Hi, the chemistry and cell-culture labs we already supply keep asking for a bench syringe pump that empties or fills two syringes together at one very even rate. I expect about 800 a year. They use everything from 10 µl glass syringes to 60 ml disposables: barrels 6 to 30 mm outside, flanges and thumb discs up to 4 mm thick, thumb buttons down to 7 mm. The 60 ml one has a 26.6 mm bore and plunger ribs 25 mm across. Empty, the back of its thumb disc is 15 mm behind the front face of its flange. It has to go in full.

I want 140 N in total on the two plungers, pushing or pulling, with feed steps no coarser than 0.2 µm and a top speed of 120 mm/min. If the power fails, nothing may creep back. People must be able to bring the drive up to the plungers by hand in a few seconds, with no more than 15 N to release it. Start, pause, stop and jog have to work with gloves on. Bench space is 280 mm wide by 220 mm deep, not counting syringes and cords, and it gets carried between hood and bench, so 4 kg at most. It runs on 100 to 240 V mains at 5 to 40 °C, must pass IEC 61010-1, and takes remote commands through a 9-pin D-sub. It's wiped with 70% ethanol, and a spill on top must not reach the electrics.

Factory cost should stay under €550, with €10,000 for tooling across the whole product. We're a sheet-metal and machining shop, so a large mould is out of reach. Assembly is two people with hand tools and an arbor press.

# The design

**What the syringes demand**

1. **Travel.** Emptying 60 ml from a 26.6 mm bore takes 60,000 / 556 = 108 mm. With the 15 mm that the disc stands out when empty, I need 123 mm between pusher and flange seat. I give 127 mm.

2. **Load cases.** I rate the drive at 157 N, dispensing or filling. The other cases are a blocked line, where the motor stalls, and the pusher running into a stop.

**One seat for 6 to 30 mm barrels**

3. **Shallow V seats.** Each seat is a 120° V, 6 mm deep, and the two are 36 mm apart, so two 30 mm barrels clear each other by 6 mm. A 90° V that holds a 30 mm barrel on its flanks must be 10.6 mm deep. A 6 mm barrel would then lie 3.4 mm below the surface, out of a flat clamp's reach. In the 120° V it stands 0.46 mm proud.

4. **Sprung clamps.** A plate on a 6 mm post lifts 28 mm and swings aside. Its spring has a rate of 70,000 × 1⁴ / (8 × 9³ × 16) = 0.75 N/mm and presses with 9 N on the thinnest barrel and 29 N on the thickest.

**Fine feed, quick release, no creep**

5. **A screw of 1 mm lead, driven 2:1.** With 200 steps a turn and 16 microsteps, one microstep feeds 1 / (200 × 16 × 2) = 0.156 µm. Direct drive gives 0.31 µm and misses the target. At 120 mm/min the motor turns at 240 rev/min. The lead angle is 2.5°, against a friction angle of 8.5° at a coefficient of 0.15, so the screw holds unpowered. A ball screw could run back, and with linear carriages it would eat into the €550.

6. **A half nut.** Driving 110 mm under power takes 55 s, so the nut must let go. A button moves a brass half nut 2.5 mm off the screw, and the pusher slides by hand. The nut's spring (1.3 N/mm, compressed 7 mm, then 9.5 mm) asks for 9 to 13 N.

7. **Nearly square threads.** The flanks lean 3°, well under the friction angle, so thrust can't lift the nut. A 60° thread would push it off with up to 233 × (tan 30° − 0.15) = 100 N, against a 9 N spring.

8. **Motor torque.** A 30 mm barrel lies 32.3 mm above the screw, which tilts the pusher on its 20 mm bush span. Friction adds 2 × 0.15 × 32.3 / 20 = 48%, so the nut pushes 233 N. That takes 233 × 3.7 × tan 11° = 168 N mm at the screw, or 84 at the motor. A 0.4 N m motor held to a third of its current gives about 130. I estimate the highest stall thrust at 385 N, still to be tested. An encoder shows the stall, and the controller stops. On a blocked line that comes too late for a small glass syringe, which could burst, so the pump needs a clear guard over the barrels. Capping the motor's current wouldn't do: a 10 µl syringe with 60 mm of stroke and a typical limit of 7 N/mm² bears 7 × 10 / 60 = 1.2 N, less than the pusher's own drag of about 2 N.

**Fitting the long drive on the bench**

9. **Motor under the deck.** End block, pusher room and syringe block take 27 + 147 + 50 = 224 mm. An in-line motor with encoder adds 54 mm, and a coupling then breaks the 280 mm limit. A toothed belt rises through the deck into a pocket in the syringe block instead, and the case is 245 mm wide.

10. **Thrust closed inside one block.** The syringe flanges push on the syringe block, and the screw's thrust bearing sits in the same block. With the bearing in the end block, the full thrust would return through rods and sheet deck. While pumping, the deck now takes only the tilting couple, 385 × 32.3 = 12.4 N m, or 85 N up and down over the 147 mm between the blocks. A run into the end block still sends the thrust through rods and deck, and one into the stop collar loads the rear rod.

11. **Aluminium blocks.** The three blocks hold about 0.22 litres of metal. In steel they would add 1.1 kg and bring the pump to 4.6 kg.

**Pulling as well as pushing**

12. **Two retainers of 2.5 mm stainless plate.** One holds the barrel flanges, with a gap of 0 to 6 mm; the other draws the thumb discs against the pusher, with a gap of 0 to 5 mm. The second one's notches catch a 7 mm button on a 6 mm barrel and clear 25 mm ribs. For such buttons on thicker barrels the pump needs another plunger retainer to swap in, with narrower notches; their width has to be worked out from the plunger stems, and it adds to the factory cost.

13. **A stop collar** on the rear rod lets the user limit the stroke. Its grip on the rod against a 385 N stall isn't shown and has to be worked out.

**Case, controls and spills**

14. **Bent steel shell, 1.5 mm.** A case-sized mould would exceed the tooling money. Steel also gives one earthed enclosure round the mains parts.

15. **Sloped panel.** It is 95.5 mm long and leans at 43°, using 70 mm of depth. Laid flat, it would bring the depth to 219.5 mm, with nothing to spare, and face the ceiling. A touchscreen takes the settings; five embossed keys serve gloved hands.

16. **Seals.** The deck's belt opening lies under the syringe block, inside a foam gasket squeezed from 1 to 0.7 mm. The end block has no gasket, and a spill that creeps under it would reach the mains supply through its two screw holes. So an O-ring lies round each screw in the block's foot, squeezed by the deck from 1.5 to 1.1 mm. O-rings also seal the clamp posts, foam seals the screen, and light pipes plug the lamp holes. One path is still open: along the screw, through the thrust bearing and into the belt pocket. That bearing must become a sealed one, which the model doesn't name yet. Air enters through the floor and leaves at the rear.

**How the pieces are made**

- Shell, sides, bottom plate, motor bracket, bearing cap, retainers, clamp plates: laser-cut, and bent where needed. This asks for one bend radius per piece and clinched threads in thin sheet.
- End block, syringe block, pusher, stop collar: milled and anodised. Pockets get round corners.
- Lead screw, half nut, posts, pins, sleeves, button, bushes, knurled knobs: turned. The same knurled knob serves three places.
- Lobed knobs: moulded over a bolt in a small tool. Overlay, label and gaskets need only light forming or cutting tools.
- Bought: motor with encoder, pulleys and belt, bearings, chromed shafting, 24 V supply, inlet, switch, touchscreen, D-sub, light pipes, feet and fasteners. Springs are coiled and boards assembled to drawing.

**Order of assembly**

1. Press the clinch parts into the flat shell blank; bend it, weld in the sides, grind and paint.
2. Press the bushes into the pusher; fit spring, half nut, button and plunger retainer.
3. Slip the bearing cap over the screw, then clamp the thrust bearing on the screw with its lock nut. Join pusher, rods, collar, screw, both blocks and pulley on the bench. Push the O-rings into the blocks from below and stick on the gasket.
4. Screw the drive to the deck from below; the syringe block's four screws also carry the motor bracket. Slip on the belt and tension it at the motor's slots.
5. Fit light pipes, screen, key board, overlay and rear sockets; connect the earth.
6. Fit the flange retainer and its knobs; drop in the clamps and screw on their springs from below.
7. Build supply, control board and feet on the bottom plate, plug in the leads and close the case.

Once the shell is painted, hand tools and an arbor press do it all. Whether two people keep up with 800 a year has to be timed.

**Check against the brief**

| Target | Verdict |
|---|---|
| Two syringes, barrels 6 to 30 mm | met |
| Flanges and discs to 4 mm | met: 6 and 5 mm |
| 7 mm thumb button, 25 mm ribs | button: met on a 6 mm barrel, held by 0.5 mm, but missed on barrels over 7.5 mm; ribs: met, clear by nearly 0.4 mm |
| 60 ml loaded full | met: 127 mm for 123 |
| 140 N, both ways | pushing: met by calculation at 157 N, to be tested with old grease; pulling: not shown, since the flange retainer holds a 60 ml flange only below its axis, which adds prying; its stress has to be worked out, then tested |
| Very even rate | to be tested |
| Steps of 0.2 µm | met as commanded: 0.156 µm; the real motion of single microsteps is to be tested |
| 120 mm/min | to be tested under load |
| No creep without power | met by calculation |
| Release in seconds, 15 N | met with no thrust on the screw: 9 to 13 N; missed at 157 N, where friction in the nut's bore alone adds 0.15 × 157 = 24 N, so the controller must first back the screw off |
| Gloved controls | to be tested |
| 280 × 220 mm | met without the guard: 245 × 194 mm over the rear socket; the guard's overhang has to be worked out |
| 4 kg | met without the guard: 3.5 kg, which leaves it 0.5 kg |
| 100 to 240 V | met by the supply |
| 9-pin D-sub | met |
| 5 to 40 °C, IEC 61010-1 | temperature: to be tested; IEC 61010-1: missed without the guard, the rest to be tested |
| Ethanol and spills | ethanol: to be tested; spills: missed until the thrust bearing is a sealed one, then to be tested |
| €550 | not costed, and guard and extra plunger retainer must be priced too; served by stock drive parts and a plain screw |
| €10,000 tooling | not costed; served by the sheet case and one small mould |

Weak spots I accept, all but the missing guard and plunger retainer and the overloaded flange retainer:

- Reversing loses about 0.2 mm, an estimate to be tested, mostly as the pusher tilts. The controller must add it.
- No switch limits withdrawal. The flange retainer reaches 170 MPa at 157 N, so a stalled pull of 385 N, with a plunger at its end, would bend it. It must be thickened before release: 4 mm gives 170 × 385 / 157 × (2.5 / 4)² = 163 MPa, before prying, against a yield of about 205.
- The model below still lacks the guard and the extra plunger retainer; both must be in before the pump is released. The guard has to open for loading, past clamp knobs that rise 76.5 mm above the deck and plates that swing aside. Its fixing, its length and whether the pump may run with it open have to be worked out, and syringes must be burst behind it to prove its wall.
- Lifting a clamp to the top takes about 30 N plus seal friction, and it must be held up while a 30 mm barrel goes in, since its knob would otherwise stand in the way.

design.py (build123d, millimetres) builds the pieces and their assembly, and ends with product, the parts list, where each made piece names the folder of its shop programs. Its other words: bodies: what moves as one, the first standing still; joins: how the copies of a body hold; joints: a tree, each at 0 in the pose drawn; after: joints that move first; stops: copies that meet at the end of a range; couples: gears, screws, belts and cables; followers: pushed along until they touch; springs: their two ends; order: each copy with the way it comes from, and how far; show: about six seconds of the product at work; pushed: stays until it is moved on; yearly: how many are made in a year; spec: the ratings, loads, sizes and flows of such a product; turn: leaves its place by turning; harnesses: wires and cables with their ends, holds and runs, cut to length. Part 1 of 2:

FILE: design.py
"""Dual-channel benchtop syringe pump: a stepper motor, a belt and a lead screw drive one pusher against two syringes."""
from math import asin, atan2, cos, degrees, hypot, radians, sin, tan

from build123d import *


PITCH = {3: 0.5, 4: 0.7, 5: 0.8, 6: 1, 8: 1}
CLEAR = {3: 3.4, 4: 4.5}
PLAY, CLOSE, TIGHT = 0.05, 0.03, 0.04  # running fits, the half nut's, and press fits, all on the shaft
CLINCH_HOLE = 4.2  # for M3 clinch nuts and standoffs
STANDOFF_L, PCB = 6, 1.6

# Case
WIDTH, DEPTH, DECK_Y, DECK_Z, NOSE_Z, SKIRT_Z = 245, 187, 70, 90, 25, 11
SHEET, LIP = 1.5, 15
SECTION = [(LIP, SKIRT_Z), (0, SKIRT_Z), (0, NOSE_Z), (DECK_Y, DECK_Z), (DEPTH, DECK_Z), (DEPTH, SKIRT_Z), (DEPTH - LIP, SKIRT_Z)]
SLOPE, SLOPE_L = degrees(atan2(DECK_Z - NOSE_Z, DECK_Y)), hypot(DECK_Y, DECK_Z - NOSE_Z)
PANEL = Plane(Location((0, 0, NOSE_Z), (SLOPE, 0, 0)))  # outside of the slope, y up it
REAR = Plane((0, DEPTH, 0), x_dir=(1, 0, 0), z_dir=(0, -1, 0))  # outside of the rear wall, z inward
FLOOR_Z = SKIRT_Z - SHEET
LIP_SCREWS = [(x, y) for x in (-113, 0, 113) for y in (9.5, DEPTH - 9.5)]
FEET = [(x, y) for x in (-106, 106) for y in (24, DEPTH - 24)]
VENT, VENT_PITCH, VENTS, REAR_VENTS_AT, FLOOR_VENTS_AT = (30, 3), 7, 9, (75, 55), (-55, 42)
EDGE_BREAK = 0.3  # on the cut edges that a hand meets

# Front panel, on the slope
FILM, EMBOSS = 0.3, 0.7
OVERLAY, WINDOW, SCREEN_V = (230, 84), (96, 55), 50.5
OPENING = (WINDOW[0] + 1, WINDOW[1] + 1)  # in the steel, behind the overlay's window
SCREEN_SCREWS = [(x, SCREEN_V + v) for x in (-48, 48) for v in (-36.5, 36.5)]
SCREEN_DEPTH, SCREEN_GASKET, SCREEN_GASKET_T = 7, (105, 66), 2  # the glass squeezes the foam to 1.4
KEY_X, KEY_H, KEY_GAP = 82, 10, 1
JOG_V, JOG_W, JOG_GAP, RUN_V, RUN_W, CHEVRON_X, CHEVRON = 50.5, 34, 5.5, 27.5, 52, 7.5, 4.5
KEYS = {"back": (KEY_X - 10, JOG_V), "forward": (KEY_X + 10, JOG_V),
        "start": (KEY_X - 18, RUN_V), "pause": (KEY_X, RUN_V), "stop": (KEY_X + 18, RUN_V)}
KEY_SWITCH_H, KEY_TRAVEL = 6.5, 0.25  # the stems end 0.2 under the embossed keys
LAMPS, LAMP_D = {"power": (98, 70.5), "run": (58, 17), "pause": (78, 17), "stop": (98, 17)}, 3
PIPE_D, PIPE_L = 4, 4  # light pipes, which plug the lamps' holes
KEY_BOARD, KEY_BOARD_AT = (57, 64), (83, 43)
KEY_SCREWS = [(68, 16), (88, 16), (60, 58), (106, 58)]

# Rear wall (x, z) and floor (x, y)
INLET_AT, INLET_CUT, INLET_SCREWS = (-90, 45), (27.5, 31.5), 40
SWITCH_AT, SWITCH_CUT, ROCK = (-45, 66), (19.2, 12.9), 24
EARTH_AT, REMOTE_AT, REMOTE_CUT, REMOTE_SCREWS = (-45, 32), (15, 36), (19.8, 11.3), 25
JACK_D, JACK_PITCH, JACK_HOLE, JACK_HEX, JACK_H, JACK_L, JACK_NUT_H = 2.85, 0.635, 3.1, 4.75, 4.8, 6.4, 1.6  # D-sub jack posts, 4-40 UNC
SUPPLY, SUPPLY_AT, SUPPLY_SCREWS = (78, 51, 28), (-76, 92), 55
BOARD, BOARD_AT, BOARD_SCREWS = (104, 70), (52, 80), (96, 62)

# Inside the mains switch: a sprung plunger in the rocker throws the contact blade over centre
BLADE_T, BLADE_ARM, BLADE_LEVER, BLADE_TILT, HEEL_R, SOCKET_R, CONTACT_W = 1, 6, 3.5, 20, 0.6, 0.9, 1
CLICK_STEM, CLICK_BORE, CLICK_FLOOR, CLICK_NOSE_R = (4.4, 3.9), 3, -2.5, 0.8
CLICK_SPRING_D, CLICK_SPRING_WIRE, CLICK_SPRING_FREE, CLICK_SPRING_L, CLICK_RATE = 2.8, 0.4, 6, 4, 3.7  # five active coils
ROCKER_BACK, OVERTRAVEL = 2, 0.2  # the blade lands before the rocker meets its ledge
CLICK_REACH = BLADE_LEVER * sin(radians(BLADE_TILT)) / sin(radians(ROCK / 2))  # from the rocker's pivot to the centre of the blade's socket
CRADLE_Z = CLICK_REACH * cos(radians(ROCK / 2)) + BLADE_LEVER * cos(radians(BLADE_TILT))

# Connectors, pin by pin
INLET_TABS, SWITCH_TABS, SCREEN_SOCKET = {"L": (8, -10), "N": (-8, 0), "E": (0, 10)}, 7, (-20, 15)
SUPPLY_HEADERS, HEADER_X, HEADER_TOP = {"mains": (11, 5), "24 V": (-15, 2)}, SUPPLY[0] / 2 + 7, 14  # JST VH, each with its y and its pins
NUT_M4, RING_T, WASHER_T, TIE_MOUNT_H = 3.2, 0.8, 0.5, 4.5
REMOTE_PINS = [(2.77 * (i - 2), 1.42) for i in range(5)] + [(2.77 * (i - 1.5), -1.42) for i in range(4)]  # D-sub 9
COIL_NETS, SCREEN_NETS = ["A2", "A1", "B1", "B2"], ["+5V", "SCREEN_TX", "SCREEN_RX", "GND"]
ENCODER_NETS = ["+3V3", "GND", "ENCODER_A", "ENCODER_B", "ENCODER_Z"]
KEY_NETS = ["+3V3", "GND", *[f"LAMP_{name.upper()}" for name in LAMPS if name != "power"], *[f"KEY_{name.upper()}" for name in KEYS]]
REMOTE_NETS = ["GND", "BUS_B", "BUS_A", "IN1", "IN_COM", "IN2", "OUT1", "OUT_COM", "OUT2"]

# Drive: the blocks are drawn about the screw's axis
AXIS_Y, AXIS_Z = 130, 101
BLOCK_W, BLOCK_R, BLOCK_FOOT = 90, 3, DECK_Z - AXIS_Z
END_X, END_L, END_TOP = -85, 27, 9  # from its right face
SEAT_X, SEAT_L, SEAT_TOP = 62, 50, 21  # syringe block, from its left face
ROD_D, ROD_Y, ROD_IN, ROD_SEAT = 6, 31, 10, 10.5
ROD_R = (ROD_D - 0.01) / 2  # chromed shafting, g6 as sold
ROD_L = SEAT_X - END_X + 2 * ROD_IN
END_SCREWS = [(-END_L / 2, y) for y in (-20, 20)]
SCREW_SEAL = (8.8, 1.1)  # room for an O-ring round each of them, which the deck squeezes
SEAT_SCREWS = [(x, y) for x in (19, 43) for y in (-22, 22)]
SCREW_D, LEAD, THREAD_ANGLE, GROOVE_W, GROOVE_H, JOURNAL_D = 8, 1, 6, 0.46, 0.6, 6  # nearly square, so thrust can't lift the half nut
NUT_GROOVE_W, NUT_GROOVE_H = 0.53, 0.5  # the half nut's thread: the same flanks, with 0.05 of play
END_BEARING_D, END_BEARING_W, BEARING_D, BEARING_W = 13, 5, 19, 6  # the screw floats in a 686, and a 626 takes the thrust
END_SEAT, END_RELIEF, RING_HOLE = 6.5, (10, 8), 14  # the holes clear the inner rings and the lock nut
END_SEAT_D = END_BEARING_D - 0.01  # N7, grips the outer ring
CAP, CAP_SEAT, CAP_T, CAP_SCREWS = (36, 19), (36.5, 19.5), 3, 27
BEARING_X, CAP_NIP = 5, 0.15  # the outer ring stands proud of the recess, so that the cap clamps it
CAP_RECESS = BEARING_X + CAP_NIP
POCKET, POCKET_X, POCKET_TOP = (31, 29, 5.5), 30, 15  # its wall stands 1 clear of the pulley's hub
HATCH, HATCH_X = (29, 26, 2), 30.5  # pulley and belt come off through the hatch in the deck
GASKET, GASKET_X, GASKET_W, GASKET_T, GASKET_GROOVE = (39, 85.5, 3), 28.2, 2, 1, (2.5, 0.7)  # its centre line, round pocket and posts
PULLEY_BORE, PULLEY_SEAT, PULLEY_L, HUB_L, TEETH_W = 5, 10.5, 16, 7, 7
PULLEY_X = SEAT_X + BEARING_X + PULLEY_SEAT
BELT_X = PULLEY_X + HUB_L + 1 + TEETH_W / 2
BIG_TEETH, SMALL_TEETH, BIG_R, SMALL_R, BELT_W, BELT_T = 32, 16, 9.93, 4.86, 6, 1  # GT2
BELT_CENTRES, MOTOR_X, MOTOR_L = 45.7, 70, 40  # a belt of 140
MOTOR_Z = AXIS_Z - BELT_CENTRES
ENCODER_D, ENCODER_L = 30, 14  # on the back of the motor
MOTOR_HOLES, MOTOR_PILOT, TENSION = 31, 22, 4  # NEMA 17
BRACKET_T, BRACKET_W, BRACKET_L, BRACKET_H = 2, 56, 42, 57
COLLAR_T, COLLAR_W, COLLAR_FOOT, COLLAR_SCREW_Z, SLIT = 7, 11, -10, -6.5, 1

# Lead screw, along its axis from the thrust shoulder
SHOULDER_X = SEAT_X + BEARING_X
SCREW_TIP = END_X - END_SEAT + 0.5 - SHOULDER_X
THREAD_FROM, THREAD_TO, RELIEF, RELIEF_D = END_X + 0.5 - SHOULDER_X, -11, 2, 6.6
JOURNAL_TO, LOCK_RELIEF, LOCK_PITCH, SCREW_END = 5, 1.2, 0.75, 22
FLAT, FLAT_L, PULLEY_FLAT_AT, SPANNER_AT = 0.5, 5, PULLEY_SEAT + HUB_L / 2, -4.5

# Pusher, about its middle
PUSHER_X, PUSHER_L, PUSHER_W, PUSHER_FOOT, PUSHER_TOP = 2, 20, 84, -9, 39
BUSH_D, BUSH_BORE, BUSH_L, SCREW_HOLE = 8, 6.05, 3.8, 10  # one in each face, clear of the half nut; the bore closes to 6.02 as the bush is pressed in
NUT_D, NUT_FRONT, NUT_BACK, RELEASE = 12, -40, 10, 2.5
STUD_D, NUT_STUD, STUD_RELIEF, STUD_RELIEF_D, BUTTON_TAP, BUTTON_DRILL = 5, 7.5, 1.5, 3.8, 8.8, 10.2  # for the button
NUT_WINDOW, NUT_WINDOW_AT = (8.6, 8, 1.6), -3
NUT_SLOT, NUT_SLOT_AT = (ROD_D + RELEASE + 1, ROD_D + 0.4), -ROD_Y - RELEASE / 2
BORE_END, SPRING_END, SPRING_HOLE, SPRING_D, SPRING_WIRE, SPRING_FREE = NUT_BACK + RELEASE, 24, 9.5, 9, 0.8, 21
BUTTON_L = 12
PIN_D, PIN_PLAY, PIN_END_D, PIN_L, PIN_Y, PIN_Z = 4, 0.2, 3, 12, 37.5, 16
DRAW_Z, DRAW_L, DRAW_THREAD, DRAW_HOLE, DRAW_OPEN = 23.5, 30, 12, 4.3, 3.5
DRAW_NUT_HOLE, DRAW_NUT_D, DRAW_NUT_H = 6, 8, 2.5
PLATE_T, PLATE_FOOT, ARCH_R = 2.5, 4, 6.5  # both retainers
STEM_NOTCH = [(0, 14.5), (12, 26), (15, PUSHER_TOP)]  # half width and height; catches a thumb button of 7, and clears the ribs of a 60 ml plunger, 25 across
LABEL_SIDE, LABEL_R, LABEL_Y = 16, 0.6, 1

# Syringe holder
SYRINGE_Y, V_ANGLE, V_DEPTH = 18, 120, 6
BARREL_D, BORE_D, BARREL_L, FLANGE_T, THUMB_T, SCALE_L = 17.2, 15.6, 72, 2, 1.5, 52.5
SYRINGE_Z = SEAT_TOP - V_DEPTH + BARREL_D / 2 / sin(radians(V_ANGLE / 2))
PLUNGER_L, PISTON_L, NOZZLE_END, HUB_X, HUB_LENGTH, NEEDLE_L = 84, 8.5, 84.5, 79, 18.5, 36.5
POST_X, POST_Y, POST_D = 15, 36.5, 6
LIFT, POST_TAP, POST_HOLE, POST_SEAL, SEAL_CORD = 28, 7.5, 6.5, (8.5, 2), 1.5  # the clamp lifts over a barrel of 30
POST_L = SEAT_TOP - BLOCK_FOOT + SHEET + LIFT
SPARE_X, SPARE_Y = 29, 35
CLAMP_W, CLAMP_T, CLAMP_REACH, CLAMP_HEEL = 20, 3, 25, 8
CLAMP_Z = SYRINGE_Z + BARREL_D / 2
SLEEVE_D, SLEEVE_L, SLEEVE_FLANGE_T = 7.6, 23, 1.5
CLAMP_SPRING_D, CLAMP_SPRING_WIRE, CLAMP_SPRING_FREE = 10, 1, 63  # 9 N on the thinnest barrel, 29 N on the thickest
CLAMP_SPRING_L = SLEEVE_L + LIFT + SEAT_TOP - CLAMP_Z
KNOB_D, KNOB_H, NECK_D, NECK_H, SPIGOT_D, SPIGOT_L = 20, 8, 12, 5.5, 5, 8
KNOB_EDGE, KNURL_TEETH, KNURL_ROWS, KNURL_DEPTH, DIAMOND = 0.8, 42, 5, 0.25, (1.4, 2)
TAB_Z, TAB_H, TAB_END, TAB_R, LOCK_X, RETAINER_TOP, RETAINER_OPEN = 10, 12, 22, 3.5, 8, 22, 4
RECESS, BEND_RELIEF = (52, TAB_H + 0.4), (4 * PLATE_T, TAB_H + 4)  # about the block's left edge
RECESS_DEPTH = PLATE_T + 0.25  # the tabs slide freely, and spring in under the knobs
BLOCK_TAP, SPARE_TAP, LOCK_TAP, CAP_TAP = 12, 8, 8.5, 6  # thread depths
LOBE_R, LOBE_WAIST, LOBE_FLANK, LOBE_H, LOBE_HUB_D, LOBE_HUB_H, LOBE_WALL, BOLT_IN, BOLT_L = 13.8, 9, 36, 8, 11, 8, 1.8, 11, 20

BELOW, ABOVE = (Align.CENTER, Align.CENTER, Align.MAX), (Align.CENTER, Align.CENTER, Align.MIN)
SIDES = (-1, 1)


def facing(origin, normal):
    return Plane(origin, z_dir=normal)


def drill(places, normal, d, depth):
    """Holes that go in from a face with this outward normal."""
    with Locations(*[facing(p, normal) for p in places]):
        Cylinder(d / 2, depth, align=BELOW, mode=Mode.SUBTRACT)


def tap(places, normal, d, depth):
    drill(places, normal, d, depth)
    drill(places, normal, d - PITCH[d], depth + 3 * PITCH[d])


def ream(places, normal, d, depth):
    drill(places, normal, d, depth)
    drill(places, normal, d - 0.2, depth + 1)


def turned(profile):
    """A piece revolved about z from (radius, z) corners."""
    with BuildPart() as part:
        with BuildSketch(Plane.XZ):
            Polygon(*profile, align=None)
        revolve(axis=Axis.Z)
    return part.part


def around(centre, *pitches):
    """Two places along x, or the four corners of a rectangle, about a centre."""
    rows = [s * pitches[1] / 2 for s in SIDES] if pitches[1:] else [0]
    return [(centre[0] + s * pitches[0] / 2, centre[1] + y) for s in SIDES for y in rows]


# ---------------------------------------------------------------- case

def case_section(inset):
    with BuildSketch() as section:
        Polygon(*SECTION[-2:0:-1], align=None)
        fillet(section.vertices(), 2 * SHEET)
        if inset:
            offset(amount=-inset)
    return section.sketch


def lip_gap():
    return Pos(DEPTH / 2, SKIRT_Z + SHEET / 2) * Rectangle(DEPTH - 2 * LIP, SHEET, mode=Mode.PRIVATE)


def d_shape(width, height):
    with BuildSketch() as shape:
        Trapezoid(width, height, 80, rotation=180)
        fillet(shape.vertices(), 2)
    return shape.sketch


def vent_row(at):
    with BuildSketch() as row:
        with Locations(at), GridLocations(VENT_PITCH, 0, VENTS, 1):
            SlotOverall(*VENT, rotation=90)
    return row.sketch


def make_shell():
    outside, inside, gap, remote, vents = case_section(0), case_section(SHEET), lip_gap(), d_shape(*REMOTE_CUT), vent_row(REAR_VENTS_AT)
    with BuildPart() as shell:
        with BuildSketch(Plane.YZ):
            add(outside)
        extrude(amount=WIDTH / 2, both=True)
        chamfer(shell.faces().filter_by(Axis.X).edges(), EDGE_BREAK)
        with BuildSketch(Plane.YZ):
            add([inside, gap])
        extrude(amount=WIDTH / 2, both=True, mode=Mode.SUBTRACT)
        with BuildSketch(PANEL):  # screen, keys, lamps and standoffs
            with Locations((0, SCREEN_V)):
                RectangleRounded(*OPENING, 0.5)
            for v, w in ((JOG_V, JOG_W), (RUN_V, RUN_W)):
                with Locations((KEY_X, v)):
                    SlotOverall(w + 2, KEY_H + 2)
            with Locations(*LAMPS.values()):
                Circle(PIPE_D / 2)
            with Locations(*SCREEN_SCREWS, *KEY_SCREWS):
                Circle(CLINCH_HOLE / 2)
        extrude(amount=-SHEET, mode=Mode.SUBTRACT)
        with BuildSketch(Plane.XY.offset(DECK_Z)):  # under the blocks
            for x, screws in ((END_X, END_SCREWS), (SEAT_X, SEAT_SCREWS)):
                with Locations((x, AXIS_Y)), Locations(*screws):
                    Circle(CLEAR[4] / 2)
            with Locations(*[(SEAT_X + POST_X, AXIS_Y + s * POST_Y) for s in SIDES]):
                Circle(POST_HOLE / 2)
            with Locations((SEAT_X + HATCH_X, AXIS_Y)):
                RectangleRounded(*HATCH)
        extrude(amount=-SHEET, mode=Mode.SUBTRACT)
        with BuildSketch(REAR):  # sockets, switch and earth stud
            for at, cut in ((INLET_AT, INLET_CUT), (SWITCH_AT, SWITCH_CUT)):
                with Locations(at):
                    RectangleRounded(*cut, 0.5)
            with Locations(*around(INLET_AT, INLET_SCREWS)):
                Circle(CLINCH_HOLE / 2)
            with Locations(REMOTE_AT):
                add(remote)
                with GridLocations(REMOTE_SCREWS, 0, 2, 1):
                    Circle(JACK_HOLE / 2)
            with Locations(EARTH_AT):
                Circle(2)
        extrude(amount=SHEET, mode=Mode.SUBTRACT)
        with BuildSketch(REAR):  # air outlet
            add(vents)
        extrude(amount=SHEET, mode=Mode.SUBTRACT)
        chamfer(shell.edges(Select.LAST).group_by(Axis.Y)[-1], EDGE_BREAK)
        drill([(x, y, SKIRT_Z) for x, y in LIP_SCREWS], (0, 0, -1), CLINCH_HOLE, SHEET)
    return shell.part


def make_side():
    """Welded into the shell and ground flush, so that no seam shows."""
    inside, gap = case_section(SHEET), lip_gap()
    with BuildPart() as side:
        with BuildSketch():
            add([inside, gap])
        extrude(amount=SHEET)
    return side.part


def make_bottom_plate():
    vents = vent_row(FLOOR_VENTS_AT)
    with BuildPart() as plate:
        with BuildSketch():
            with Locations((0, DEPTH / 2)):
                RectangleRounded(WIDTH - 2, DEPTH - 2, 3)
            with Locations(*LIP_SCREWS, *around(SUPPLY_AT, SUPPLY_SCREWS)):
                Circle(CLEAR[3] / 2, mode=Mode.SUBTRACT)
            with Locations(*FEET, *around(BOARD_AT, *BOARD_SCREWS)):
                Circle(CLINCH_HOLE / 2, mode=Mode.SUBTRACT)
        extrude(amount=SHEET)
        chamfer([edge for face in plate.faces().filter_by(Axis.Z) for edge in face.outer_wire().edges()], EDGE_BREAK)
        with BuildSketch():  # air inlet
            add(vents)
        extrude(amount=SHEET, mode=Mode.SUBTRACT)
        chamfer(plate.edges(Select.LAST).group_by(Axis.Z)[0], EDGE_BREAK)
    return plate.part


def key_pads():
    with BuildSketch() as keys:
        with Locations((KEY_X, JOG_V)):
            SlotOverall(JOG_W, KEY_H)
            Rectangle(JOG_GAP, KEY_H, mode=Mode.SUBTRACT)
        with Locations((KEY_X, RUN_V)):
            SlotOverall(RUN_W, KEY_H)
            for s in SIDES:
                chevron = [(CHEVRON_X + CHEVRON, -KEY_H / 2), (CHEVRON_X, 0), (CHEVRON_X + CHEVRON, KEY_H / 2)]
                gap = [(s * (x + KEY_GAP / 2), y) for x, y in chevron] + [(s * (x - KEY_GAP / 2), y) for x, y in chevron[::-1]]
                Polygon(*gap[::s], align=None, mode=Mode.SUBTRACT)
    return [extrude(key, EMBOSS, dir=(0, 0, 1), taper=30) for key in keys.faces()]


def make_overlay():
    pads = key_pads()
    with BuildPart() as overlay:
        with BuildSketch():
            with Locations((0, SLOPE_L / 2)):
                Rectangle(*OVERLAY)
            with Locations((0, SCREEN_V)):
                RectangleRounded(*WINDOW, 1.5, mode=Mode.SUBTRACT)
            with Locations(*LAMPS.values()):  # the adhesive laps the rim of each light pipe
                Circle(LAMP_D / 2, mode=Mode.SUBTRACT)
        extrude(amount=FILM)
        with Locations((0, 0, FILM)):  # five embossed keys
            add(pads)
        add(pads, mode=Mode.SUBTRACT)
    return overlay.part


def make_screen_gasket():
    with BuildPart() as gasket:
        with BuildSketch():
            RectangleRounded(*SCREEN_GASKET, 1)
            RectangleRounded(*OPENING, 0.5, mode=Mode.SUBTRACT)
        extrude(amount=-SCREEN_GASKET_T)
    return gasket.part


def make_key_board():
    with BuildPart() as board:
        with BuildSketch():
            with Locations(KEY_BOARD_AT):
                RectangleRounded(*KEY_BOARD, 2)
            with Locations(*KEY_SCREWS):
                Circle(1.6, mode=Mode.SUBTRACT)
        extrude(amount=PCB)
    return board.part


def make_control_board():
    with BuildPart() as board:
        with BuildSketch():
            RectangleRounded(*BOARD, 2)
            with GridLocations(*BOARD_SCREWS, 2, 2):
                Circle(1.6, mode=Mode.SUBTRACT)
        extrude(amount=PCB)
    return board.part


# ---------------------------------------------------------------- drive

def block(x, length, width, foot, top):
    """A bar across the screw, with rounded top corners."""
    with BuildPart() as bar:
        with Locations((x, 0, foot)):
            Box(length, width, top - foot, align=ABOVE)
        fillet(bar.edges().filter_by(Axis.X).group_by(Axis.Z)[-1], BLOCK_R)
    return bar.part


def rod_seats(way):
    """Reamed seats of both rods in the face at x = 0, each with a set screw from below."""
    ream([(0, s * ROD_Y, 0) for s in SIDES], (-way, 0, 0), ROD_D, ROD_SEAT)
    drill([(way * ROD_IN / 2, s * ROD_Y, BLOCK_FOOT) for s in SIDES], (0, 0, -1), 3, -BLOCK_FOOT)


def make_end_block():
    with BuildPart() as part:
        add(block(-END_L / 2, END_L, BLOCK_W, BLOCK_FOOT, END_TOP))
        rod_seats(-1)
        drill([(0, 0, 0)], (1, 0, 0), END_SEAT_D, END_SEAT)
        drill([(0, 0, 0)], (1, 0, 0), *END_RELIEF)
        tap([(x, y, BLOCK_FOOT) for x, y in END_SCREWS], (0, 0, -1), 4, BLOCK_TAP)
        drill([(x, y, BLOCK_FOOT) for x, y in END_SCREWS], (0, 0, -1), *SCREW_SEAL)
    return part.part


def gasket_band(width):
    length, span, r = GASKET
    with BuildSketch() as band:
        with Locations((GASKET_X, 0)):
            RectangleRounded(length + width, span + width, r + width / 2)
            RectangleRounded(length - width, span - width, r - width / 2, mode=Mode.SUBTRACT)
    return band.sketch


def make_block_gasket():
    """Keeps spills on the deck from the openings under the syringe block, which still stands on metal."""
    band = gasket_band(GASKET_W)
    with BuildPart() as gasket:
        extrude(band, -GASKET_T)
    return gasket.part


def make_syringe_block():
    half_v, groove = V_DEPTH * tan(radians(V_ANGLE / 2)), gasket_band(GASKET_GROOVE[0])
    with BuildPart() as part:
        add(block(SEAT_L / 2, SEAT_L, BLOCK_W, BLOCK_FOOT, SEAT_TOP))
        with BuildSketch(Plane.YZ):  # V seats for barrels of 6 to 30
            with Locations(*[(s * SYRINGE_Y, SEAT_TOP) for s in SIDES]):
                Polygon((-half_v, 0), (0, -V_DEPTH), (half_v, 0), align=None)
        extrude(amount=SEAT_L, mode=Mode.SUBTRACT)
        for s in SIDES:  # recesses that guide the retainer's tabs, relieved for its bends
            with BuildSketch(Plane.XZ.offset(-s * BLOCK_W / 2)):
                with Locations((0, TAB_Z)):
                    RectangleRounded(*RECESS, TAB_R)
            extrude(amount=s * RECESS_DEPTH, mode=Mode.SUBTRACT)
            with BuildSketch(Plane.YZ), Locations((s * BLOCK_W / 2, TAB_Z)):
                RectangleRounded(*BEND_RELIEF, 2.2)
            extrude(amount=PLATE_T, mode=Mode.SUBTRACT)
            tap([(LOCK_X, s * (BLOCK_W / 2 - RECESS_DEPTH), TAB_Z)], (0, s, 0), 4, LOCK_TAP)
        posts = [(POST_X, s * POST_Y, BLOCK_FOOT) for s in SIDES]
        drill(posts, (0, 0, -1), POST_D, SEAT_TOP - BLOCK_FOOT)
        drill(posts, (0, 0, -1), *POST_SEAL)  # the deck shuts the O-rings in
        tap([(SPARE_X, s * SPARE_Y, SEAT_TOP) for s in SIDES], (0, 0, 1), 4, SPARE_TAP)
        with BuildSketch(Plane.XY.offset(BLOCK_FOOT)):  # room for the pulley
            with Locations((POCKET_X, 0)):
                RectangleRounded(*POCKET)
        extrude(amount=POCKET_TOP - BLOCK_FOOT, mode=Mode.SUBTRACT)
        with BuildSketch(Plane.XY.offset(BLOCK_FOOT)):
            add(groove)
        extrude(amount=GASKET_GROOVE[1], mode=Mode.SUBTRACT)
        tap([(x, y, BLOCK_FOOT) for x, y in SEAT_SCREWS], (0, 0, -1), 4, BLOCK_TAP)
        with BuildSketch(Plane.YZ):  # thrust bearing and its cap
            SlotOverall(*CAP_SEAT)
        extrude(amount=CAP_RECESS, mode=Mode.SUBTRACT)
        drill([(BEARING_X, 0, 0)], (-1, 0, 0), BEARING_D, BEARING_W)
        drill([(CAP_RECESS, 0, 0)], (-1, 0, 0), RING_HOLE, POCKET_X - POCKET[0] / 2)
        tap([(CAP_RECESS, s * CAP_SCREWS / 2, 0) for s in SIDES], (-1, 0, 0), 3, CAP_TAP)
        rod_seats(1)
    return part.part


def make_bearing_cap():
    with BuildPart() as cap:
        with BuildSketch():
            SlotOverall(*CAP)
            Circle(RING_HOLE / 2, mode=Mode.SUBTRACT)
            with GridLocations(CAP_SCREWS, 0, 2, 1):
                Circle(CLEAR[3] / 2, mode=Mode.SUBTRACT)
        extrude(amount=CAP_T)
    return cap.part


def make_guide_rod():
    with BuildPart() as rod:
        Cylinder(ROD_R, ROD_L, align=ABOVE)
        chamfer(rod.edges().filter_by(GeomType.CIRCLE), 0.5)
    return rod.part


def thread_turn(root, mouth, width, z):
    """One turn of the drive thread's groove, which is this wide at its root and open at the radius of its mouth."""
    half = width / 2 + abs(mouth - root) * tan(radians(THREAD_ANGLE / 2))
    with BuildSketch(Plane.XZ.shift_origin((0, 0, z))) as groove:
        Polygon((root, -width / 2), (mouth, -half), (mouth, half), (root, width / 2), align=None)
    return sweep(groove.sketch, Edge.make_helix(LEAD, LEAD, SCREW_D / 2, (0, 0, z)), is_frenet=True)


def make_lead_screw():
    r, j, p = SCREW_D / 2, JOURNAL_D / 2, PULLEY_BORE / 2
    one_turn = thread_turn(r - GROOVE_H, r + 0.1, GROOVE_W, THREAD_FROM - LEAD)
    with BuildPart() as screw:
        add(turned([(0, SCREW_TIP), (j - 0.4, SCREW_TIP), (j, SCREW_TIP + 0.4), (j, THREAD_FROM), (r - 0.7, THREAD_FROM), (r, THREAD_FROM + 0.7),
                    (r, THREAD_TO), (RELIEF_D / 2, THREAD_TO), (RELIEF_D / 2, THREAD_TO + RELIEF), (r, THREAD_TO + RELIEF), (r, 0),
                    (j, 0), (j, JOURNAL_TO), (p, JOURNAL_TO), (p, JOURNAL_TO + LOCK_RELIEF), (j, JOURNAL_TO + LOCK_RELIEF), (j, PULLEY_SEAT - 0.3),
                    (j - 0.3, PULLEY_SEAT), (p, PULLEY_SEAT), (p, SCREW_END - 0.4), (p - 0.4, SCREW_END), (0, SCREW_END)]))
        with Locations(*[(0, 0, k * LEAD) for k in range(round((THREAD_TO - THREAD_FROM) / LEAD) + 2)]):
            add(one_turn, mode=Mode.SUBTRACT, clean=False)
        with Locations((p, 0, PULLEY_FLAT_AT), *[(s * r, 0, SPANNER_AT) for s in SIDES]):  # flats for the set screw and a 7 mm spanner
            Box(2 * FLAT, SCREW_D, FLAT_L, mode=Mode.SUBTRACT)
    return screw.part


def sleeve(outside, bore, length, edge=0.0):
    with BuildPart() as part:
        Cylinder(outside / 2, length, align=ABOVE)
        if edge:
            chamfer(part.edges().filter_by(GeomType.CIRCLE), edge)
        Cylinder(bore / 2, length, align=ABOVE, mode=Mode.SUBTRACT)
    return part.part


def make_motor_bracket():
    """Its top lies under the deck, and the motor stands against its face at x = 0."""
    t, shaft = BRACKET_T, MOTOR_Z - DECK_Z + SHEET
    with BuildPart() as bracket:
        with BuildSketch(Plane.XZ) as angle:
            Polygon((0, 0), (0, -BRACKET_H), (t, -BRACKET_H), (t, -t), (BRACKET_L, -t), (BRACKET_L, 0), align=None)
            fillet(angle.vertices().sort_by_distance((0, 0, 0))[0], 2 * t)
            fillet(angle.vertices().sort_by_distance((t, -t, 0))[0], t)
        extrude(amount=BRACKET_W / 2, both=True)
        with BuildSketch():
            with Locations((SEAT_X - MOTOR_X, 0)), Locations(*SEAT_SCREWS):
                Circle(CLEAR[4] / 2)
            with Locations((SEAT_X + HATCH_X - MOTOR_X, 0)):
                RectangleRounded(*HATCH)
        extrude(amount=-t, mode=Mode.SUBTRACT)
        with BuildSketch(Plane.YZ), Locations((0, shaft)):  # NEMA 17 face, slotted to tension the belt
            SlotCenterToCenter(TENSION, MOTOR_PILOT + 0.5, rotation=90)
            with GridLocations(MOTOR_HOLES, MOTOR_HOLES, 2, 2):
                SlotCenterToCenter(TENSION, CLEAR[3], rotation=90)
        extrude(amount=t, mode=Mode.SUBTRACT)
    return bracket.part


def make_stop_collar():
    with BuildPart() as collar:
        with BuildSketch():
            Circle(COLLAR_W / 2)
            Rectangle(COLLAR_W, -COLLAR_FOOT, align=(Align.CENTER, Align.MAX))
            Circle(ROD_D / 2, mode=Mode.SUBTRACT)
            Rectangle(SLIT, -COLLAR_FOOT, align=(Align.CENTER, Align.MAX), mode=Mode.SUBTRACT)
        extrude(amount=COLLAR_T)
        screw = [(COLLAR_W / 2, COLLAR_SCREW_Z, COLLAR_T / 2)]
        drill(screw, (1, 0, 0), CLEAR[3], COLLAR_W / 2)
        drill(screw, (1, 0, 0), 3, COLLAR_W)
    return collar.part


# ---------------------------------------------------------------- pusher

def make_pusher():
    right, front = PUSHER_L / 2, -PUSHER_W / 2
    with BuildPart() as part:
        add(block(0, PUSHER_L, PUSHER_W, PUSHER_FOOT, PUSHER_TOP))
        drill([(right, s * ROD_Y, 0) for s in SIDES], (1, 0, 0), BUSH_D, PUSHER_L)
        drill([(right, 0, 0)], (1, 0, 0), SCREW_HOLE, PUSHER_L)
        drill([(right, 0, DRAW_Z)], (1, 0, 0), DRAW_HOLE, PUSHER_L)
        ream([(right, s * PIN_Y, PIN_Z) for s in SIDES], (1, 0, 0), PIN_D, PIN_L + 1)
        drill([(0, front, 0)], (0, -1, 0), NUT_D, BORE_END - 0.5 - front)
        drill([(0, front, 0)], (0, -1, 0), NUT_D - 0.2, BORE_END - front)  # its floor stops the button
        drill([(0, front, 0)], (0, -1, 0), SPRING_HOLE, SPRING_END - front)
    return part.part


def make_bush():
    return sleeve(BUSH_D + TIGHT, BUSH_BORE, BUSH_L, 0.2)


def make_half_nut():
    """A bar along z, threaded across x behind the screw only; the front rod passes through its slot."""
    r, stud, root, core = (NUT_D - CLOSE) / 2, STUD_D / 2, STUD_RELIEF_D / 2, SCREW_D / 2 - NUT_GROOVE_H
    tip, neck = NUT_FRONT - NUT_STUD, NUT_FRONT - STUD_RELIEF
    one_turn = thread_turn(SCREW_D / 2, core - 0.1, NUT_GROOVE_W, -NUT_D / 2 - LEAD)
    with BuildPart() as nut:
        add(turned([(0, tip), (root, tip), (stud, tip + 0.6), (stud, neck), (root, neck), (root, NUT_FRONT), (r, NUT_FRONT),
                    (r, NUT_BACK - 0.7), (r - 0.7, NUT_BACK), (0, NUT_BACK)]))
        with BuildSketch(Plane.YZ):
            Circle(core)
            with Locations((0, NUT_WINDOW_AT)):
                RectangleRounded(*NUT_WINDOW)
            with Locations((0, NUT_SLOT_AT)):
                SlotOverall(*NUT_SLOT, rotation=90)
        extrude(amount=NUT_D, both=True, mode=Mode.SUBTRACT)
        with Locations(*[Plane.YZ.offset(k * LEAD) for k in range(NUT_D // LEAD + 2)]):
            add(one_turn, mode=Mode.SUBTRACT, clean=False)
    return nut.part


def make_button():
    with BuildPart() as button:
        Cylinder((NUT_D - PLAY) / 2, BUTTON_L, align=BELOW)
        chamfer(button.edges().sort_by(Axis.Z)[0], 0.6)
        drill([(0, 0, 0)], (0, 0, 1), STUD_D, BUTTON_TAP)
        drill([(0, 0, 0)], (0, 0, 1), STUD_D - PITCH[STUD_D], BUTTON_DRILL)
    return button.part


def make_nut_spring():
    return sleeve(SPRING_D, SPRING_D - 2 * SPRING_WIRE, SPRING_END - NUT_BACK)


def retainer_face(width, notch):
    """A plate with a notch for each plunger stem, and arches over the screw and the rods."""
    top = notch[-1][1]
    with BuildSketch() as face:
        with Locations((0, PLATE_FOOT)):
            Rectangle(width, top - PLATE_FOOT, align=(Align.CENTER, Align.MIN))
        with Locations(*[(s * SYRINGE_Y, 0) for s in SIDES]):
            Polygon(*[(-y, z) for y, z in notch[:0:-1]], *notch, align=None, mode=Mode.SUBTRACT)
        fillet(face.vertices().group_by(Axis.Y)[1:][0] + face.vertices().group_by(Axis.Y)[-1], 2.5)
        with GridLocations(ROD_Y, 0, 3, 1):
            Circle(ARCH_R, mode=Mode.SUBTRACT)
    return face.sketch


def make_plunger_retainer():
    with BuildPart() as plate:
        with BuildSketch():
            add(retainer_face(PUSHER_W, STEM_NOTCH))
            with Locations(*around((0, PIN_Z), 2 * PIN_Y)):
                Circle(PIN_END_D / 2, mode=Mode.SUBTRACT)
            with Locations((0, DRAW_Z)):
                Circle(DRAW_NUT_HOLE / 2, mode=Mode.SUBTRACT)
        extrude(amount=PLATE_T)
    return plate.part


def make_guide_pin():
    r, end = (PIN_D - PIN_PLAY) / 2, (PIN_END_D + TIGHT) / 2
    return turned([(0, -PIN_L), (r - 0.4, -PIN_L), (r, 0.4 - PIN_L), (r, 0), (end, 0), (end, PLATE_T - 0.2), (end - 0.2, PLATE_T), (0, PLATE_T)])


def make_draw_screw():
    head = (SPIGOT_D + TIGHT) / 2
    return turned([(0, -DRAW_L), (1.5, -DRAW_L), (2, 0.5 - DRAW_L), (2, 0.5), (head, 0.5), (head, SPIGOT_L - 0.3), (head - 0.3, SPIGOT_L), (0, SPIGOT_L)])


def make_draw_nut():
    """Pressed into the plunger retainer; its flange takes the draw screw's pull."""
    shank, flange = (DRAW_NUT_HOLE + TIGHT) / 2, DRAW_NUT_D / 2
    return turned([(2, -PLATE_T), (shank - 0.2, -PLATE_T), (shank, 0.2 - PLATE_T), (shank, 0), (flange, 0), (flange, DRAW_NUT_H), (2, DRAW_NUT_H)])


def make_knurled_knob():
    root, (width, height) = KNOB_D / 2 - KNURL_DEPTH, DIAMOND
    with BuildPart() as diamond:
        with BuildSketch(Plane.YZ.offset(root - 0.05)):
            Polygon((width / 2, 0), (0, height / 2), (-width / 2, 0), (0, -height / 2), align=None)
        loft([diamond.pending_faces[0], Vertex(KNOB_D / 2, 0, 0)])
    with BuildPart() as knob:
        with Locations((0, 0, NECK_H)):
            Cylinder(root, KNOB_H, align=ABOVE)
        chamfer(knob.edges().filter_by(GeomType.CIRCLE), KNOB_EDGE - KNURL_DEPTH)
        rows = [Location((0, 0, NECK_H + KNOB_H / 2 + (k - KNURL_ROWS // 2) * (height / 2 + 0.1)), 180 * k / KNURL_TEETH) for k in range(KNURL_ROWS)]
        with Locations(*rows), PolarLocations(0, KNURL_TEETH):  # rolled diamond knurl
            add(diamond.part)
        Cylinder(NECK_D / 2, NECK_H, align=ABOVE)
        ream([(0, 0, 0)], (0, 0, -1), SPIGOT_D, SPIGOT_L + 0.5)
    return knob.part


def make_warning_label():
    with BuildPart() as label:
        with BuildSketch() as sign:
            RegularPolygon(LABEL_SIDE / 2 / cos(radians(30)), 3, rotation=90)
            fillet(sign.vertices(), LABEL_R)
        extrude(amount=FILM)
    return label.part


# ---------------------------------------------------------------- syringe holder

def make_flange_retainer():
    """Its inner face is z = 0; the tabs reach along +z into the block's recesses."""
    t, span, reach = PLATE_T, BLOCK_W - 4 * PLATE_T, FLANGE_T + TAB_END
    with BuildPart() as plate:
        with BuildSketch():
            add(retainer_face(span, [(0, SEAT_TOP - V_DEPTH), (11, RETAINER_TOP)]))
            with Locations((0, DRAW_Z)):  # clears the draw screw's nut
                Circle(4.5, mode=Mode.SUBTRACT)
        extrude(amount=-t)
        with BuildSketch(Plane.XZ.offset(-TAB_Z)):
            with Locations((span / 2, t)):
                Circle(2 * t)
                Circle(t, mode=Mode.SUBTRACT)
                Rectangle(2 * t, 2 * t, align=(Align.MIN, Align.MAX), mode=Mode.INTERSECT)
            with Locations((span / 2 + t, t)):
                Rectangle(t, reach - t, align=Align.MIN)
            mirror(about=Plane.YZ)
        extrude(amount=TAB_H / 2, both=True)
        fillet(plate.edges().filter_by(Axis.X).group_by(Axis.Z)[-1], TAB_R)
        with BuildSketch(Plane.YZ), Locations((TAB_Z, LOCK_X + (FLANGE_T + RETAINER_OPEN) / 2)):
            SlotOverall(FLANGE_T + RETAINER_OPEN + 4, CLEAR[4], rotation=90)
        extrude(amount=BLOCK_W, both=True, mode=Mode.SUBTRACT)
    return plate.part


def make_lobed_knob():
    """Moulded over a hexagon bolt, and cored from behind; the hub bears at z = 0."""
    bolt = Pos(0, 0, BOLT_IN) * hex_bolt()
    with BuildPart() as knob:
        with BuildSketch(Plane.XY.offset(LOBE_HUB_H)) as outline:
            Circle(LOBE_R)
            with PolarLocations(LOBE_WAIST + LOBE_FLANK, 3, start_angle=60):
                Circle(LOBE_FLANK, mode=Mode.SUBTRACT)
            fillet(outline.vertices(), 3)
        extrude(amount=LOBE_H, taper=1)
        fillet(knob.edges().group_by(Axis.Z)[-1], 1.5)
        with BuildSketch(Plane.XY.offset(LOBE_HUB_H)):
            add(outline.sketch_local)
            offset(amount=-LOBE_WALL)
        extrude(amount=LOBE_H - LOBE_WALL, taper=1, mode=Mode.SUBTRACT)
        Cone(LOBE_HUB_D / 2 - 0.1, LOBE_HUB_D / 2 + 0.2, LOBE_HUB_H + LOBE_H - LOBE_WALL, align=ABOVE)
        fillet(knob.faces().filter_by(Plane.XY).sort_by(Axis.Z)[-2].edges(), 0.5)
        add(bolt, mode=Mode.SUBTRACT)
    return knob.part


def make_clamp_post():
    """Slides and turns in the block; plate and knob are pressed home on its spigot."""
    r, spigot, top = (POST_D - PLAY) / 2, (SPIGOT_D + TIGHT) / 2, CLAMP_T + SPIGOT_L
    with BuildPart() as post:
        add(turned([(0, -POST_L), (r - 0.5, -POST_L), (r, 0.5 - POST_L), (r, 0), (spigot, 0), (spigot, top - 0.3), (spigot - 0.3, top), (0, top)]))
        tap([(0, 0, -POST_L)], (0, 0, -1), 3, POST_TAP)
    return post.part


def make_spring_sleeve():
    """Screwed under the post: its flange carries the spring, and its top meets the deck at full lift."""
    bore, r, flange, foot = CLEAR[3] / 2, SLEEVE_D / 2, CLAMP_SPRING_D / 2, -SLEEVE_L - SLEEVE_FLANGE_T
    return turned([(bore, foot), (flange, foot), (flange, -SLEEVE_L), (r, -SLEEVE_L), (r, -0.2), (r - 0.2, 0), (bore, 0)])


def make_clamp_spring():
    return sleeve(CLAMP_SPRING_D, CLAMP_SPRING_D - 2 * CLAMP_SPRING_WIRE, CLAMP_SPRING_L)


def make_clamp_plate():
    with BuildPart() as plate:
        with BuildSketch():
            with Locations((0, (CLAMP_REACH - CLAMP_HEEL) / 2)):
                RectangleRounded(CLAMP_W, CLAMP_REACH + CLAMP_HEEL, 4)
            Circle(SPIGOT_D / 2, mode=Mode.SUBTRACT)
        extrude(amount=CLAMP_T)
    return plate.part


# ---------------------------------------------------------------- bought parts

def screw(d, length, head_d, head_h, edge=0.3):
    with BuildPart() as part:
        Cylinder(head_d / 2, head_h, align=ABOVE)
        chamfer(part.edges().sort_by(Axis.Z)[-1], edge)
        Cylinder(d / 2, length, align=BELOW)
    return part.part


def nut(d, across, height):
    with BuildPart() as part:
        with BuildSketch():
            RegularPolygon(across / 2, 6, major_radius=False)
            if d:
                Circle(d / 2, mode=Mode.SUBTRACT)
        extrude(amount=height)
    return part.part


def lock_nut():
    """Thin nut M6, chamfered, so that it bears on the inner ring alone."""
    return nut(JOURNAL_D, 10, 3) & turned([(0, 0), (5, 0), (6, 0.8), (6, 2.2), (5, 3), (0, 3)])


def jack_post():
    with BuildPart() as part:
        add(nut(0, JACK_HEX, JACK_H))
        Cylinder(JACK_D / 2, JACK_L, align=BELOW)
        drill([(0, 0, JACK_H)], (0, 0, 1), JACK_D, JACK_H - 1)
    return part.part


def tie_mount():
    with BuildPart() as part:
        Box(19, 19, 1.5, align=ABOVE)
        Box(8, 6, TIE_MOUNT_H, align=ABOVE)
        with Locations((0, 0, 1.5)):
            Box(4, 6, 1.6, align=ABOVE, mode=Mode.SUBTRACT)
    return part.part


def hex_bolt():
    return nut(0, 7, 2.8) + Cylinder(2, BOLT_L, align=BELOW)


def pulley(r, flange_r, hub_r):
    a, b, bore = HUB_L + 1, HUB_L + 1 + TEETH_W, PULLEY_BORE
    with BuildPart() as part:
        add(turned([(bore / 2, 0), (hub_r, 0), (hub_r, HUB_L), (flange_r, HUB_L), (flange_r, a), (r, a), (r, b),
                    (flange_r, b), (flange_r, PULLEY_L), (bore / 2, PULLEY_L)]))
        drill([(hub_r, 0, HUB_L / 2)], (1, 0, 0), 3, hub_r)
    return part.part


def belt():
    lean = degrees(asin((BIG_R - SMALL_R) / BELT_CENTRES))
    with BuildPart() as part:
        with BuildSketch():
            for more, mode in ((BELT_T, Mode.ADD), (0, Mode.SUBTRACT)):
                wheels = ((0, BIG_R + more), (-BELT_CENTRES, SMALL_R + more))
                side = [(r * cos(radians(lean)), y - r * sin(radians(lean))) for y, r in wheels]
                Polygon(*[(-x, y) for x, y in side], *side[::-1], align=None, mode=mode)
                for y, r in wheels:
                    with Locations((0, y)):
                        Circle(r, mode=mode)
        extrude(amount=BELT_W / 2, both=True)
    return part.part


def motor():
    with BuildPart() as part:
        Box(42, 42, MOTOR_L, align=BELOW)
        chamfer(part.edges().filter_by(Axis.Z), 4)
        Cylinder(MOTOR_PILOT / 2, 2, align=ABOVE)
        with Locations((-23.5, 0, 5 - MOTOR_L)):  # six-pin socket
            Box(5, 16, 7)
        with Locations((0, 0, -MOTOR_L)):
            Cylinder(ENCODER_D / 2, ENCODER_L, align=BELOW)
        with Locations((-ENCODER_D / 2, 0, -MOTOR_L - ENCODER_L + 3)):  # five-pin socket
            Box(6, 12, 5)
        drill([(0, 0, 2)], (0, 0, 1), 5.05, 32)
        drill([(x, y, 0) for x, y in around((0, 0), MOTOR_HOLES, MOTOR_HOLES)], (0, 0, 1), 3, 4.5)
    return part.part


def motor_shaft():
    with BuildPart() as part:
        with Locations((0, 0, -30)):
            Cylinder(2.5, 54, align=ABOVE)
        with Locations((2.5, 0, 5)):
            Box(2 * FLAT, 5, 19, align=ABOVE, mode=Mode.SUBTRACT)
    return part.part


def touchscreen():
    """Glass and frame over a board with four holes; z = 0 is the front of the board."""
    with BuildPart() as part:
        Box(105.5, 67, 4.1, align=ABOVE)
        Box(106, 79, PCB, align=BELOW)
        with Locations((*SCREEN_SOCKET, -PCB)):  # four-pin socket
            Box(10, 4.5, 6, align=BELOW)
        drill([(x, v - SCREEN_V, 0) for x, v in SCREEN_SCREWS], (0, 0, 1), 3.2, PCB)
    return part.part


def supply():
    with BuildPart() as part:
        Box(*SUPPLY, align=ABOVE)
        with Locations((HEADER_X, 0, 4)):  # a ledge with two latching headers
            Box(14, SUPPLY[1] - 4, 3, align=ABOVE)
        for y, pins in SUPPLY_HEADERS.values():
            with Locations((HEADER_X, y, HEADER_TOP)):
                Box(8.5, 3.96 * pins, HEADER_TOP - 4, align=BELOW)
        drill([(x, y, 0) for x, y in around((0, 0), SUPPLY_SCREWS)], (0, 0, -1), 3, 5)
    return part.part


def inlet():
    """IEC 60320 C14 over a fuse drawer; z = 0 is the back of its flange, z goes into the case."""
    with BuildPart() as part:
        with BuildSketch():
            RectangleRounded(INLET_SCREWS + 9, 35, 5)
            with GridLocations(INLET_SCREWS, 0, 2, 1):
                Circle(CLEAR[3] / 2, mode=Mode.SUBTRACT)
        extrude(amount=-3)
        Box(INLET_CUT[0] - 0.5, INLET_CUT[1] - 0.5, 18, align=ABOVE)
        with BuildSketch(Plane.XY.offset(-3)) as mouth:
            with Locations((0, 5.5)):
                Rectangle(24.5, 16.5)
            chamfer(mouth.vertices().group_by(Axis.Y)[-1], 4)
        extrude(amount=17, mode=Mode.SUBTRACT)
        for x, y, pin in ((-7, 3.5, 12), (7, 3.5, 12), (0, 7.5, 15)):
            with Locations((x, y, 14)):
                Box(2, 4, pin, align=BELOW)
        with Locations((0, -10, -3)):
            Box(22, 8, 1, align=BELOW)
        with Locations(*[(x, y, 18) for x, y in INLET_TABS.values()]):
            Box(4.8, 0.8, 7, align=ABOVE)
    return part.part


def switch():
    w, h = SWITCH_CUT[0] - 0.2, SWITCH_CUT[1] - 0.2
    with BuildPart() as part:
        Box(21, 15, 2, align=BELOW)
        Box(w, h, 11, align=ABOVE)
        with BuildSketch(Plane.XZ):  # barbs that snap behind the wall
            Polygon((w / 2, SHEET), (w / 2 + 0.6, SHEET), (w / 2, 6), align=None)
            mirror(about=Plane.YZ)
        extrude(amount=3, both=True)
        with BuildSketch(Plane.XZ):  # the rocker's room, with a ledge under each of its ends
            ledge = ROCKER_BACK + OVERTRAVEL
            thrown = [(x, ledge / cos(radians(ROCK)) - x * tan(radians(ROCK))) for x in (-5, -8.5)]
            Polygon((-8.5, -2), (8.5, -2), (8.5, ledge), (6.5, ledge), (6.5, 7), (-5, 7), *thrown, align=None)
        extrude(amount=5.2, both=True, mode=Mode.SUBTRACT)
        with BuildSketch(Plane.XZ), Locations((0, CRADLE_Z)):
            Rectangle(2 * BLADE_ARM + 2, CRADLE_Z, align=(Align.CENTER, Align.MAX))
            Circle(HEEL_R)
            with GridLocations(BLADE_ARM, 0, 2, 1):
                Rectangle(BLADE_ARM - 2 * CONTACT_W, 2 * HEEL_R)
        extrude(amount=BLADE_T / 2 + 0.1, both=True, mode=Mode.SUBTRACT)
        with Locations((0, 0, 11)), GridLocations(SWITCH_TABS, 0, 2, 1):
            Box(0.8, 4.8, 6, align=ABOVE)
        drill([(0, 6, 0)], (0, 1, 0), 2.1, 12)
    return part.part

def rocker():
    with BuildPart() as part:
        with BuildSketch(Plane.XZ):
            Polygon((-7, -4), (0, -3.5), (7.4, -2.2), (7.4, ROCKER_BACK), (-7.4, ROCKER_BACK), align=None)
        extrude(amount=5, both=True)
        Cylinder(1, 11.8, rotation=(90, 0, 0))
        with Locations(Rot(0, -ROCK / 2, 0)):  # hollow stem for spring and plunger
            Cylinder(CLICK_STEM[0] / 2, CLICK_STEM[1], align=ABOVE)
            with Locations((0, 0, CLICK_FLOOR)):
                Cylinder(CLICK_BORE / 2, CLICK_STEM[1] - CLICK_FLOOR, align=ABOVE, mode=Mode.SUBTRACT)
    return part.part


def rocker_spring():
    return sleeve(CLICK_SPRING_D, CLICK_SPRING_D - 2 * CLICK_SPRING_WIRE, CLICK_SPRING_L)


def rocker_plunger():
    """z = 0 bears on the spring; its round nose sits in the blade's socket."""
    seat, nose = CLICK_FLOOR + CLICK_SPRING_L, CLICK_REACH + SOCKET_R - CLICK_NOSE_R
    with BuildPart() as part:
        Cylinder((CLICK_BORE - PLAY) / 2, CLICK_STEM[1] - seat, align=ABOVE)
        Cylinder(CLICK_NOSE_R, nose - seat, align=ABOVE)
        with Locations((0, 0, nose - seat)):
            Sphere(CLICK_NOSE_R)
    return part.part


def contact_blade():
    """Stands on edge, with its round heel in the cradle at z = 0; one arm or the other comes down as it is thrown."""
    x, z = BLADE_ARM * cos(radians(BLADE_TILT)), -BLADE_ARM * sin(radians(BLADE_TILT))
    arm = [(x, z), (x, z - 0.6), (2 * SOCKET_R, 0.2 - BLADE_LEVER)]
    with BuildPart() as part:
        with BuildSketch(Plane.XZ):
            Polygon((0, 0), *[(-u, v) for u, v in arm], *arm[::-1], align=None)
            Circle(HEEL_R)
            with Locations((0, -BLADE_LEVER)):
                Circle(SOCKET_R, mode=Mode.SUBTRACT)
        extrude(amount=BLADE_T / 2, both=True)
    return part.part


def remote_socket():
    """D-sub, 9 pins, with solder cups; z goes into the case."""
    shell, body = d_shape(16.3, 7.9), d_shape(19.3, 10.8)
    with BuildPart() as part:
        with BuildSketch():
            RectangleRounded(31, 12.5, 1)
            with GridLocations(REMOTE_SCREWS, 0, 2, 1):
                Circle(1.6, mode=Mode.SUBTRACT)
        extrude(amount=-1)
        extrude(shell, -7)
        extrude(body, 4)
        with Locations(*[(x, y, 4) for x, y in REMOTE_PINS]):
            Cylinder(0.8, 3, align=ABOVE)
        drill([(x, y, -7) for x, y in REMOTE_PINS], (0, 0, -1), 1.1, 5)
    return part.part


def key_switch():
    with BuildPart() as part:
        Box(6, 6, 3.5, align=ABOVE)
        drill([(0, 0, 3.5)], (0, 0, 1), 3.6, 2 + KEY_TRAVEL)
    return part.part


def barrel():
    """10 ml barrel; z = 0 is the front of its flange. The nozzle is a Luer male cone, ISO 80369-7."""
    r, bore, end = BARREL_D / 2, BORE_D / 2, BARREL_L
    with BuildPart() as part:
        add(turned([(bore, -FLANGE_T), (r, -FLANGE_T), (r, end + 1), (1.98 + 0.03 * 9, NOZZLE_END - 9), (1.98, NOZZLE_END),
                    (1, NOZZLE_END), (1, end + 1.5), (bore, end)]))
        with BuildSketch():
            RectangleRounded(19.5, 34, 7)
            Circle(bore, mode=Mode.SUBTRACT)
        extrude(amount=-FLANGE_T)
        for step, count, sweep in ((SCALE_L / 50, 51, 35), (SCALE_L / 10, 11, 65)):  # ticks of 0.2 and 1 ml
            with BuildSketch(Plane.XZ.rotated((0, 0, 130))):
                with Locations((r, end - SCALE_L / 2)), GridLocations(0, step, 1, count):
                    Rectangle(0.3, 0.3)
            revolve(axis=Axis.Z, revolution_arc=sweep, mode=Mode.SUBTRACT)
    return part.part


def plunger():
    with BuildPart() as part:
        Cylinder(9.5, THUMB_T - PLAY, align=ABOVE)
        for plane in (Plane.XZ, Plane.YZ):
            with BuildSketch(plane):
                rib = [(4.5, THUMB_T - PLAY), (7.5, 24), (7.5, PLUNGER_L - 1)]
                Polygon(*rib, *[(-x, z) for x, z in rib[::-1]], align=None)
            extrude(amount=0.6, both=True)
        with Locations((0, 0, PLUNGER_L)):
            Cylinder(7.5, 1, align=BELOW)
            Cylinder(4, 5, align=ABOVE)
    return part.part


def piston():
    r = BORE_D / 2
    return turned([(4, 0), (r, 0), (r, 2.5), (r - 0.5, 3), (r - 0.5, PISTON_L - 3), (r, PISTON_L - 2.5), (r, PISTON_L), (1, PISTON_L + 1.5),
                   (0, PISTON_L + 1.5), (0, 5), (4, 5)])
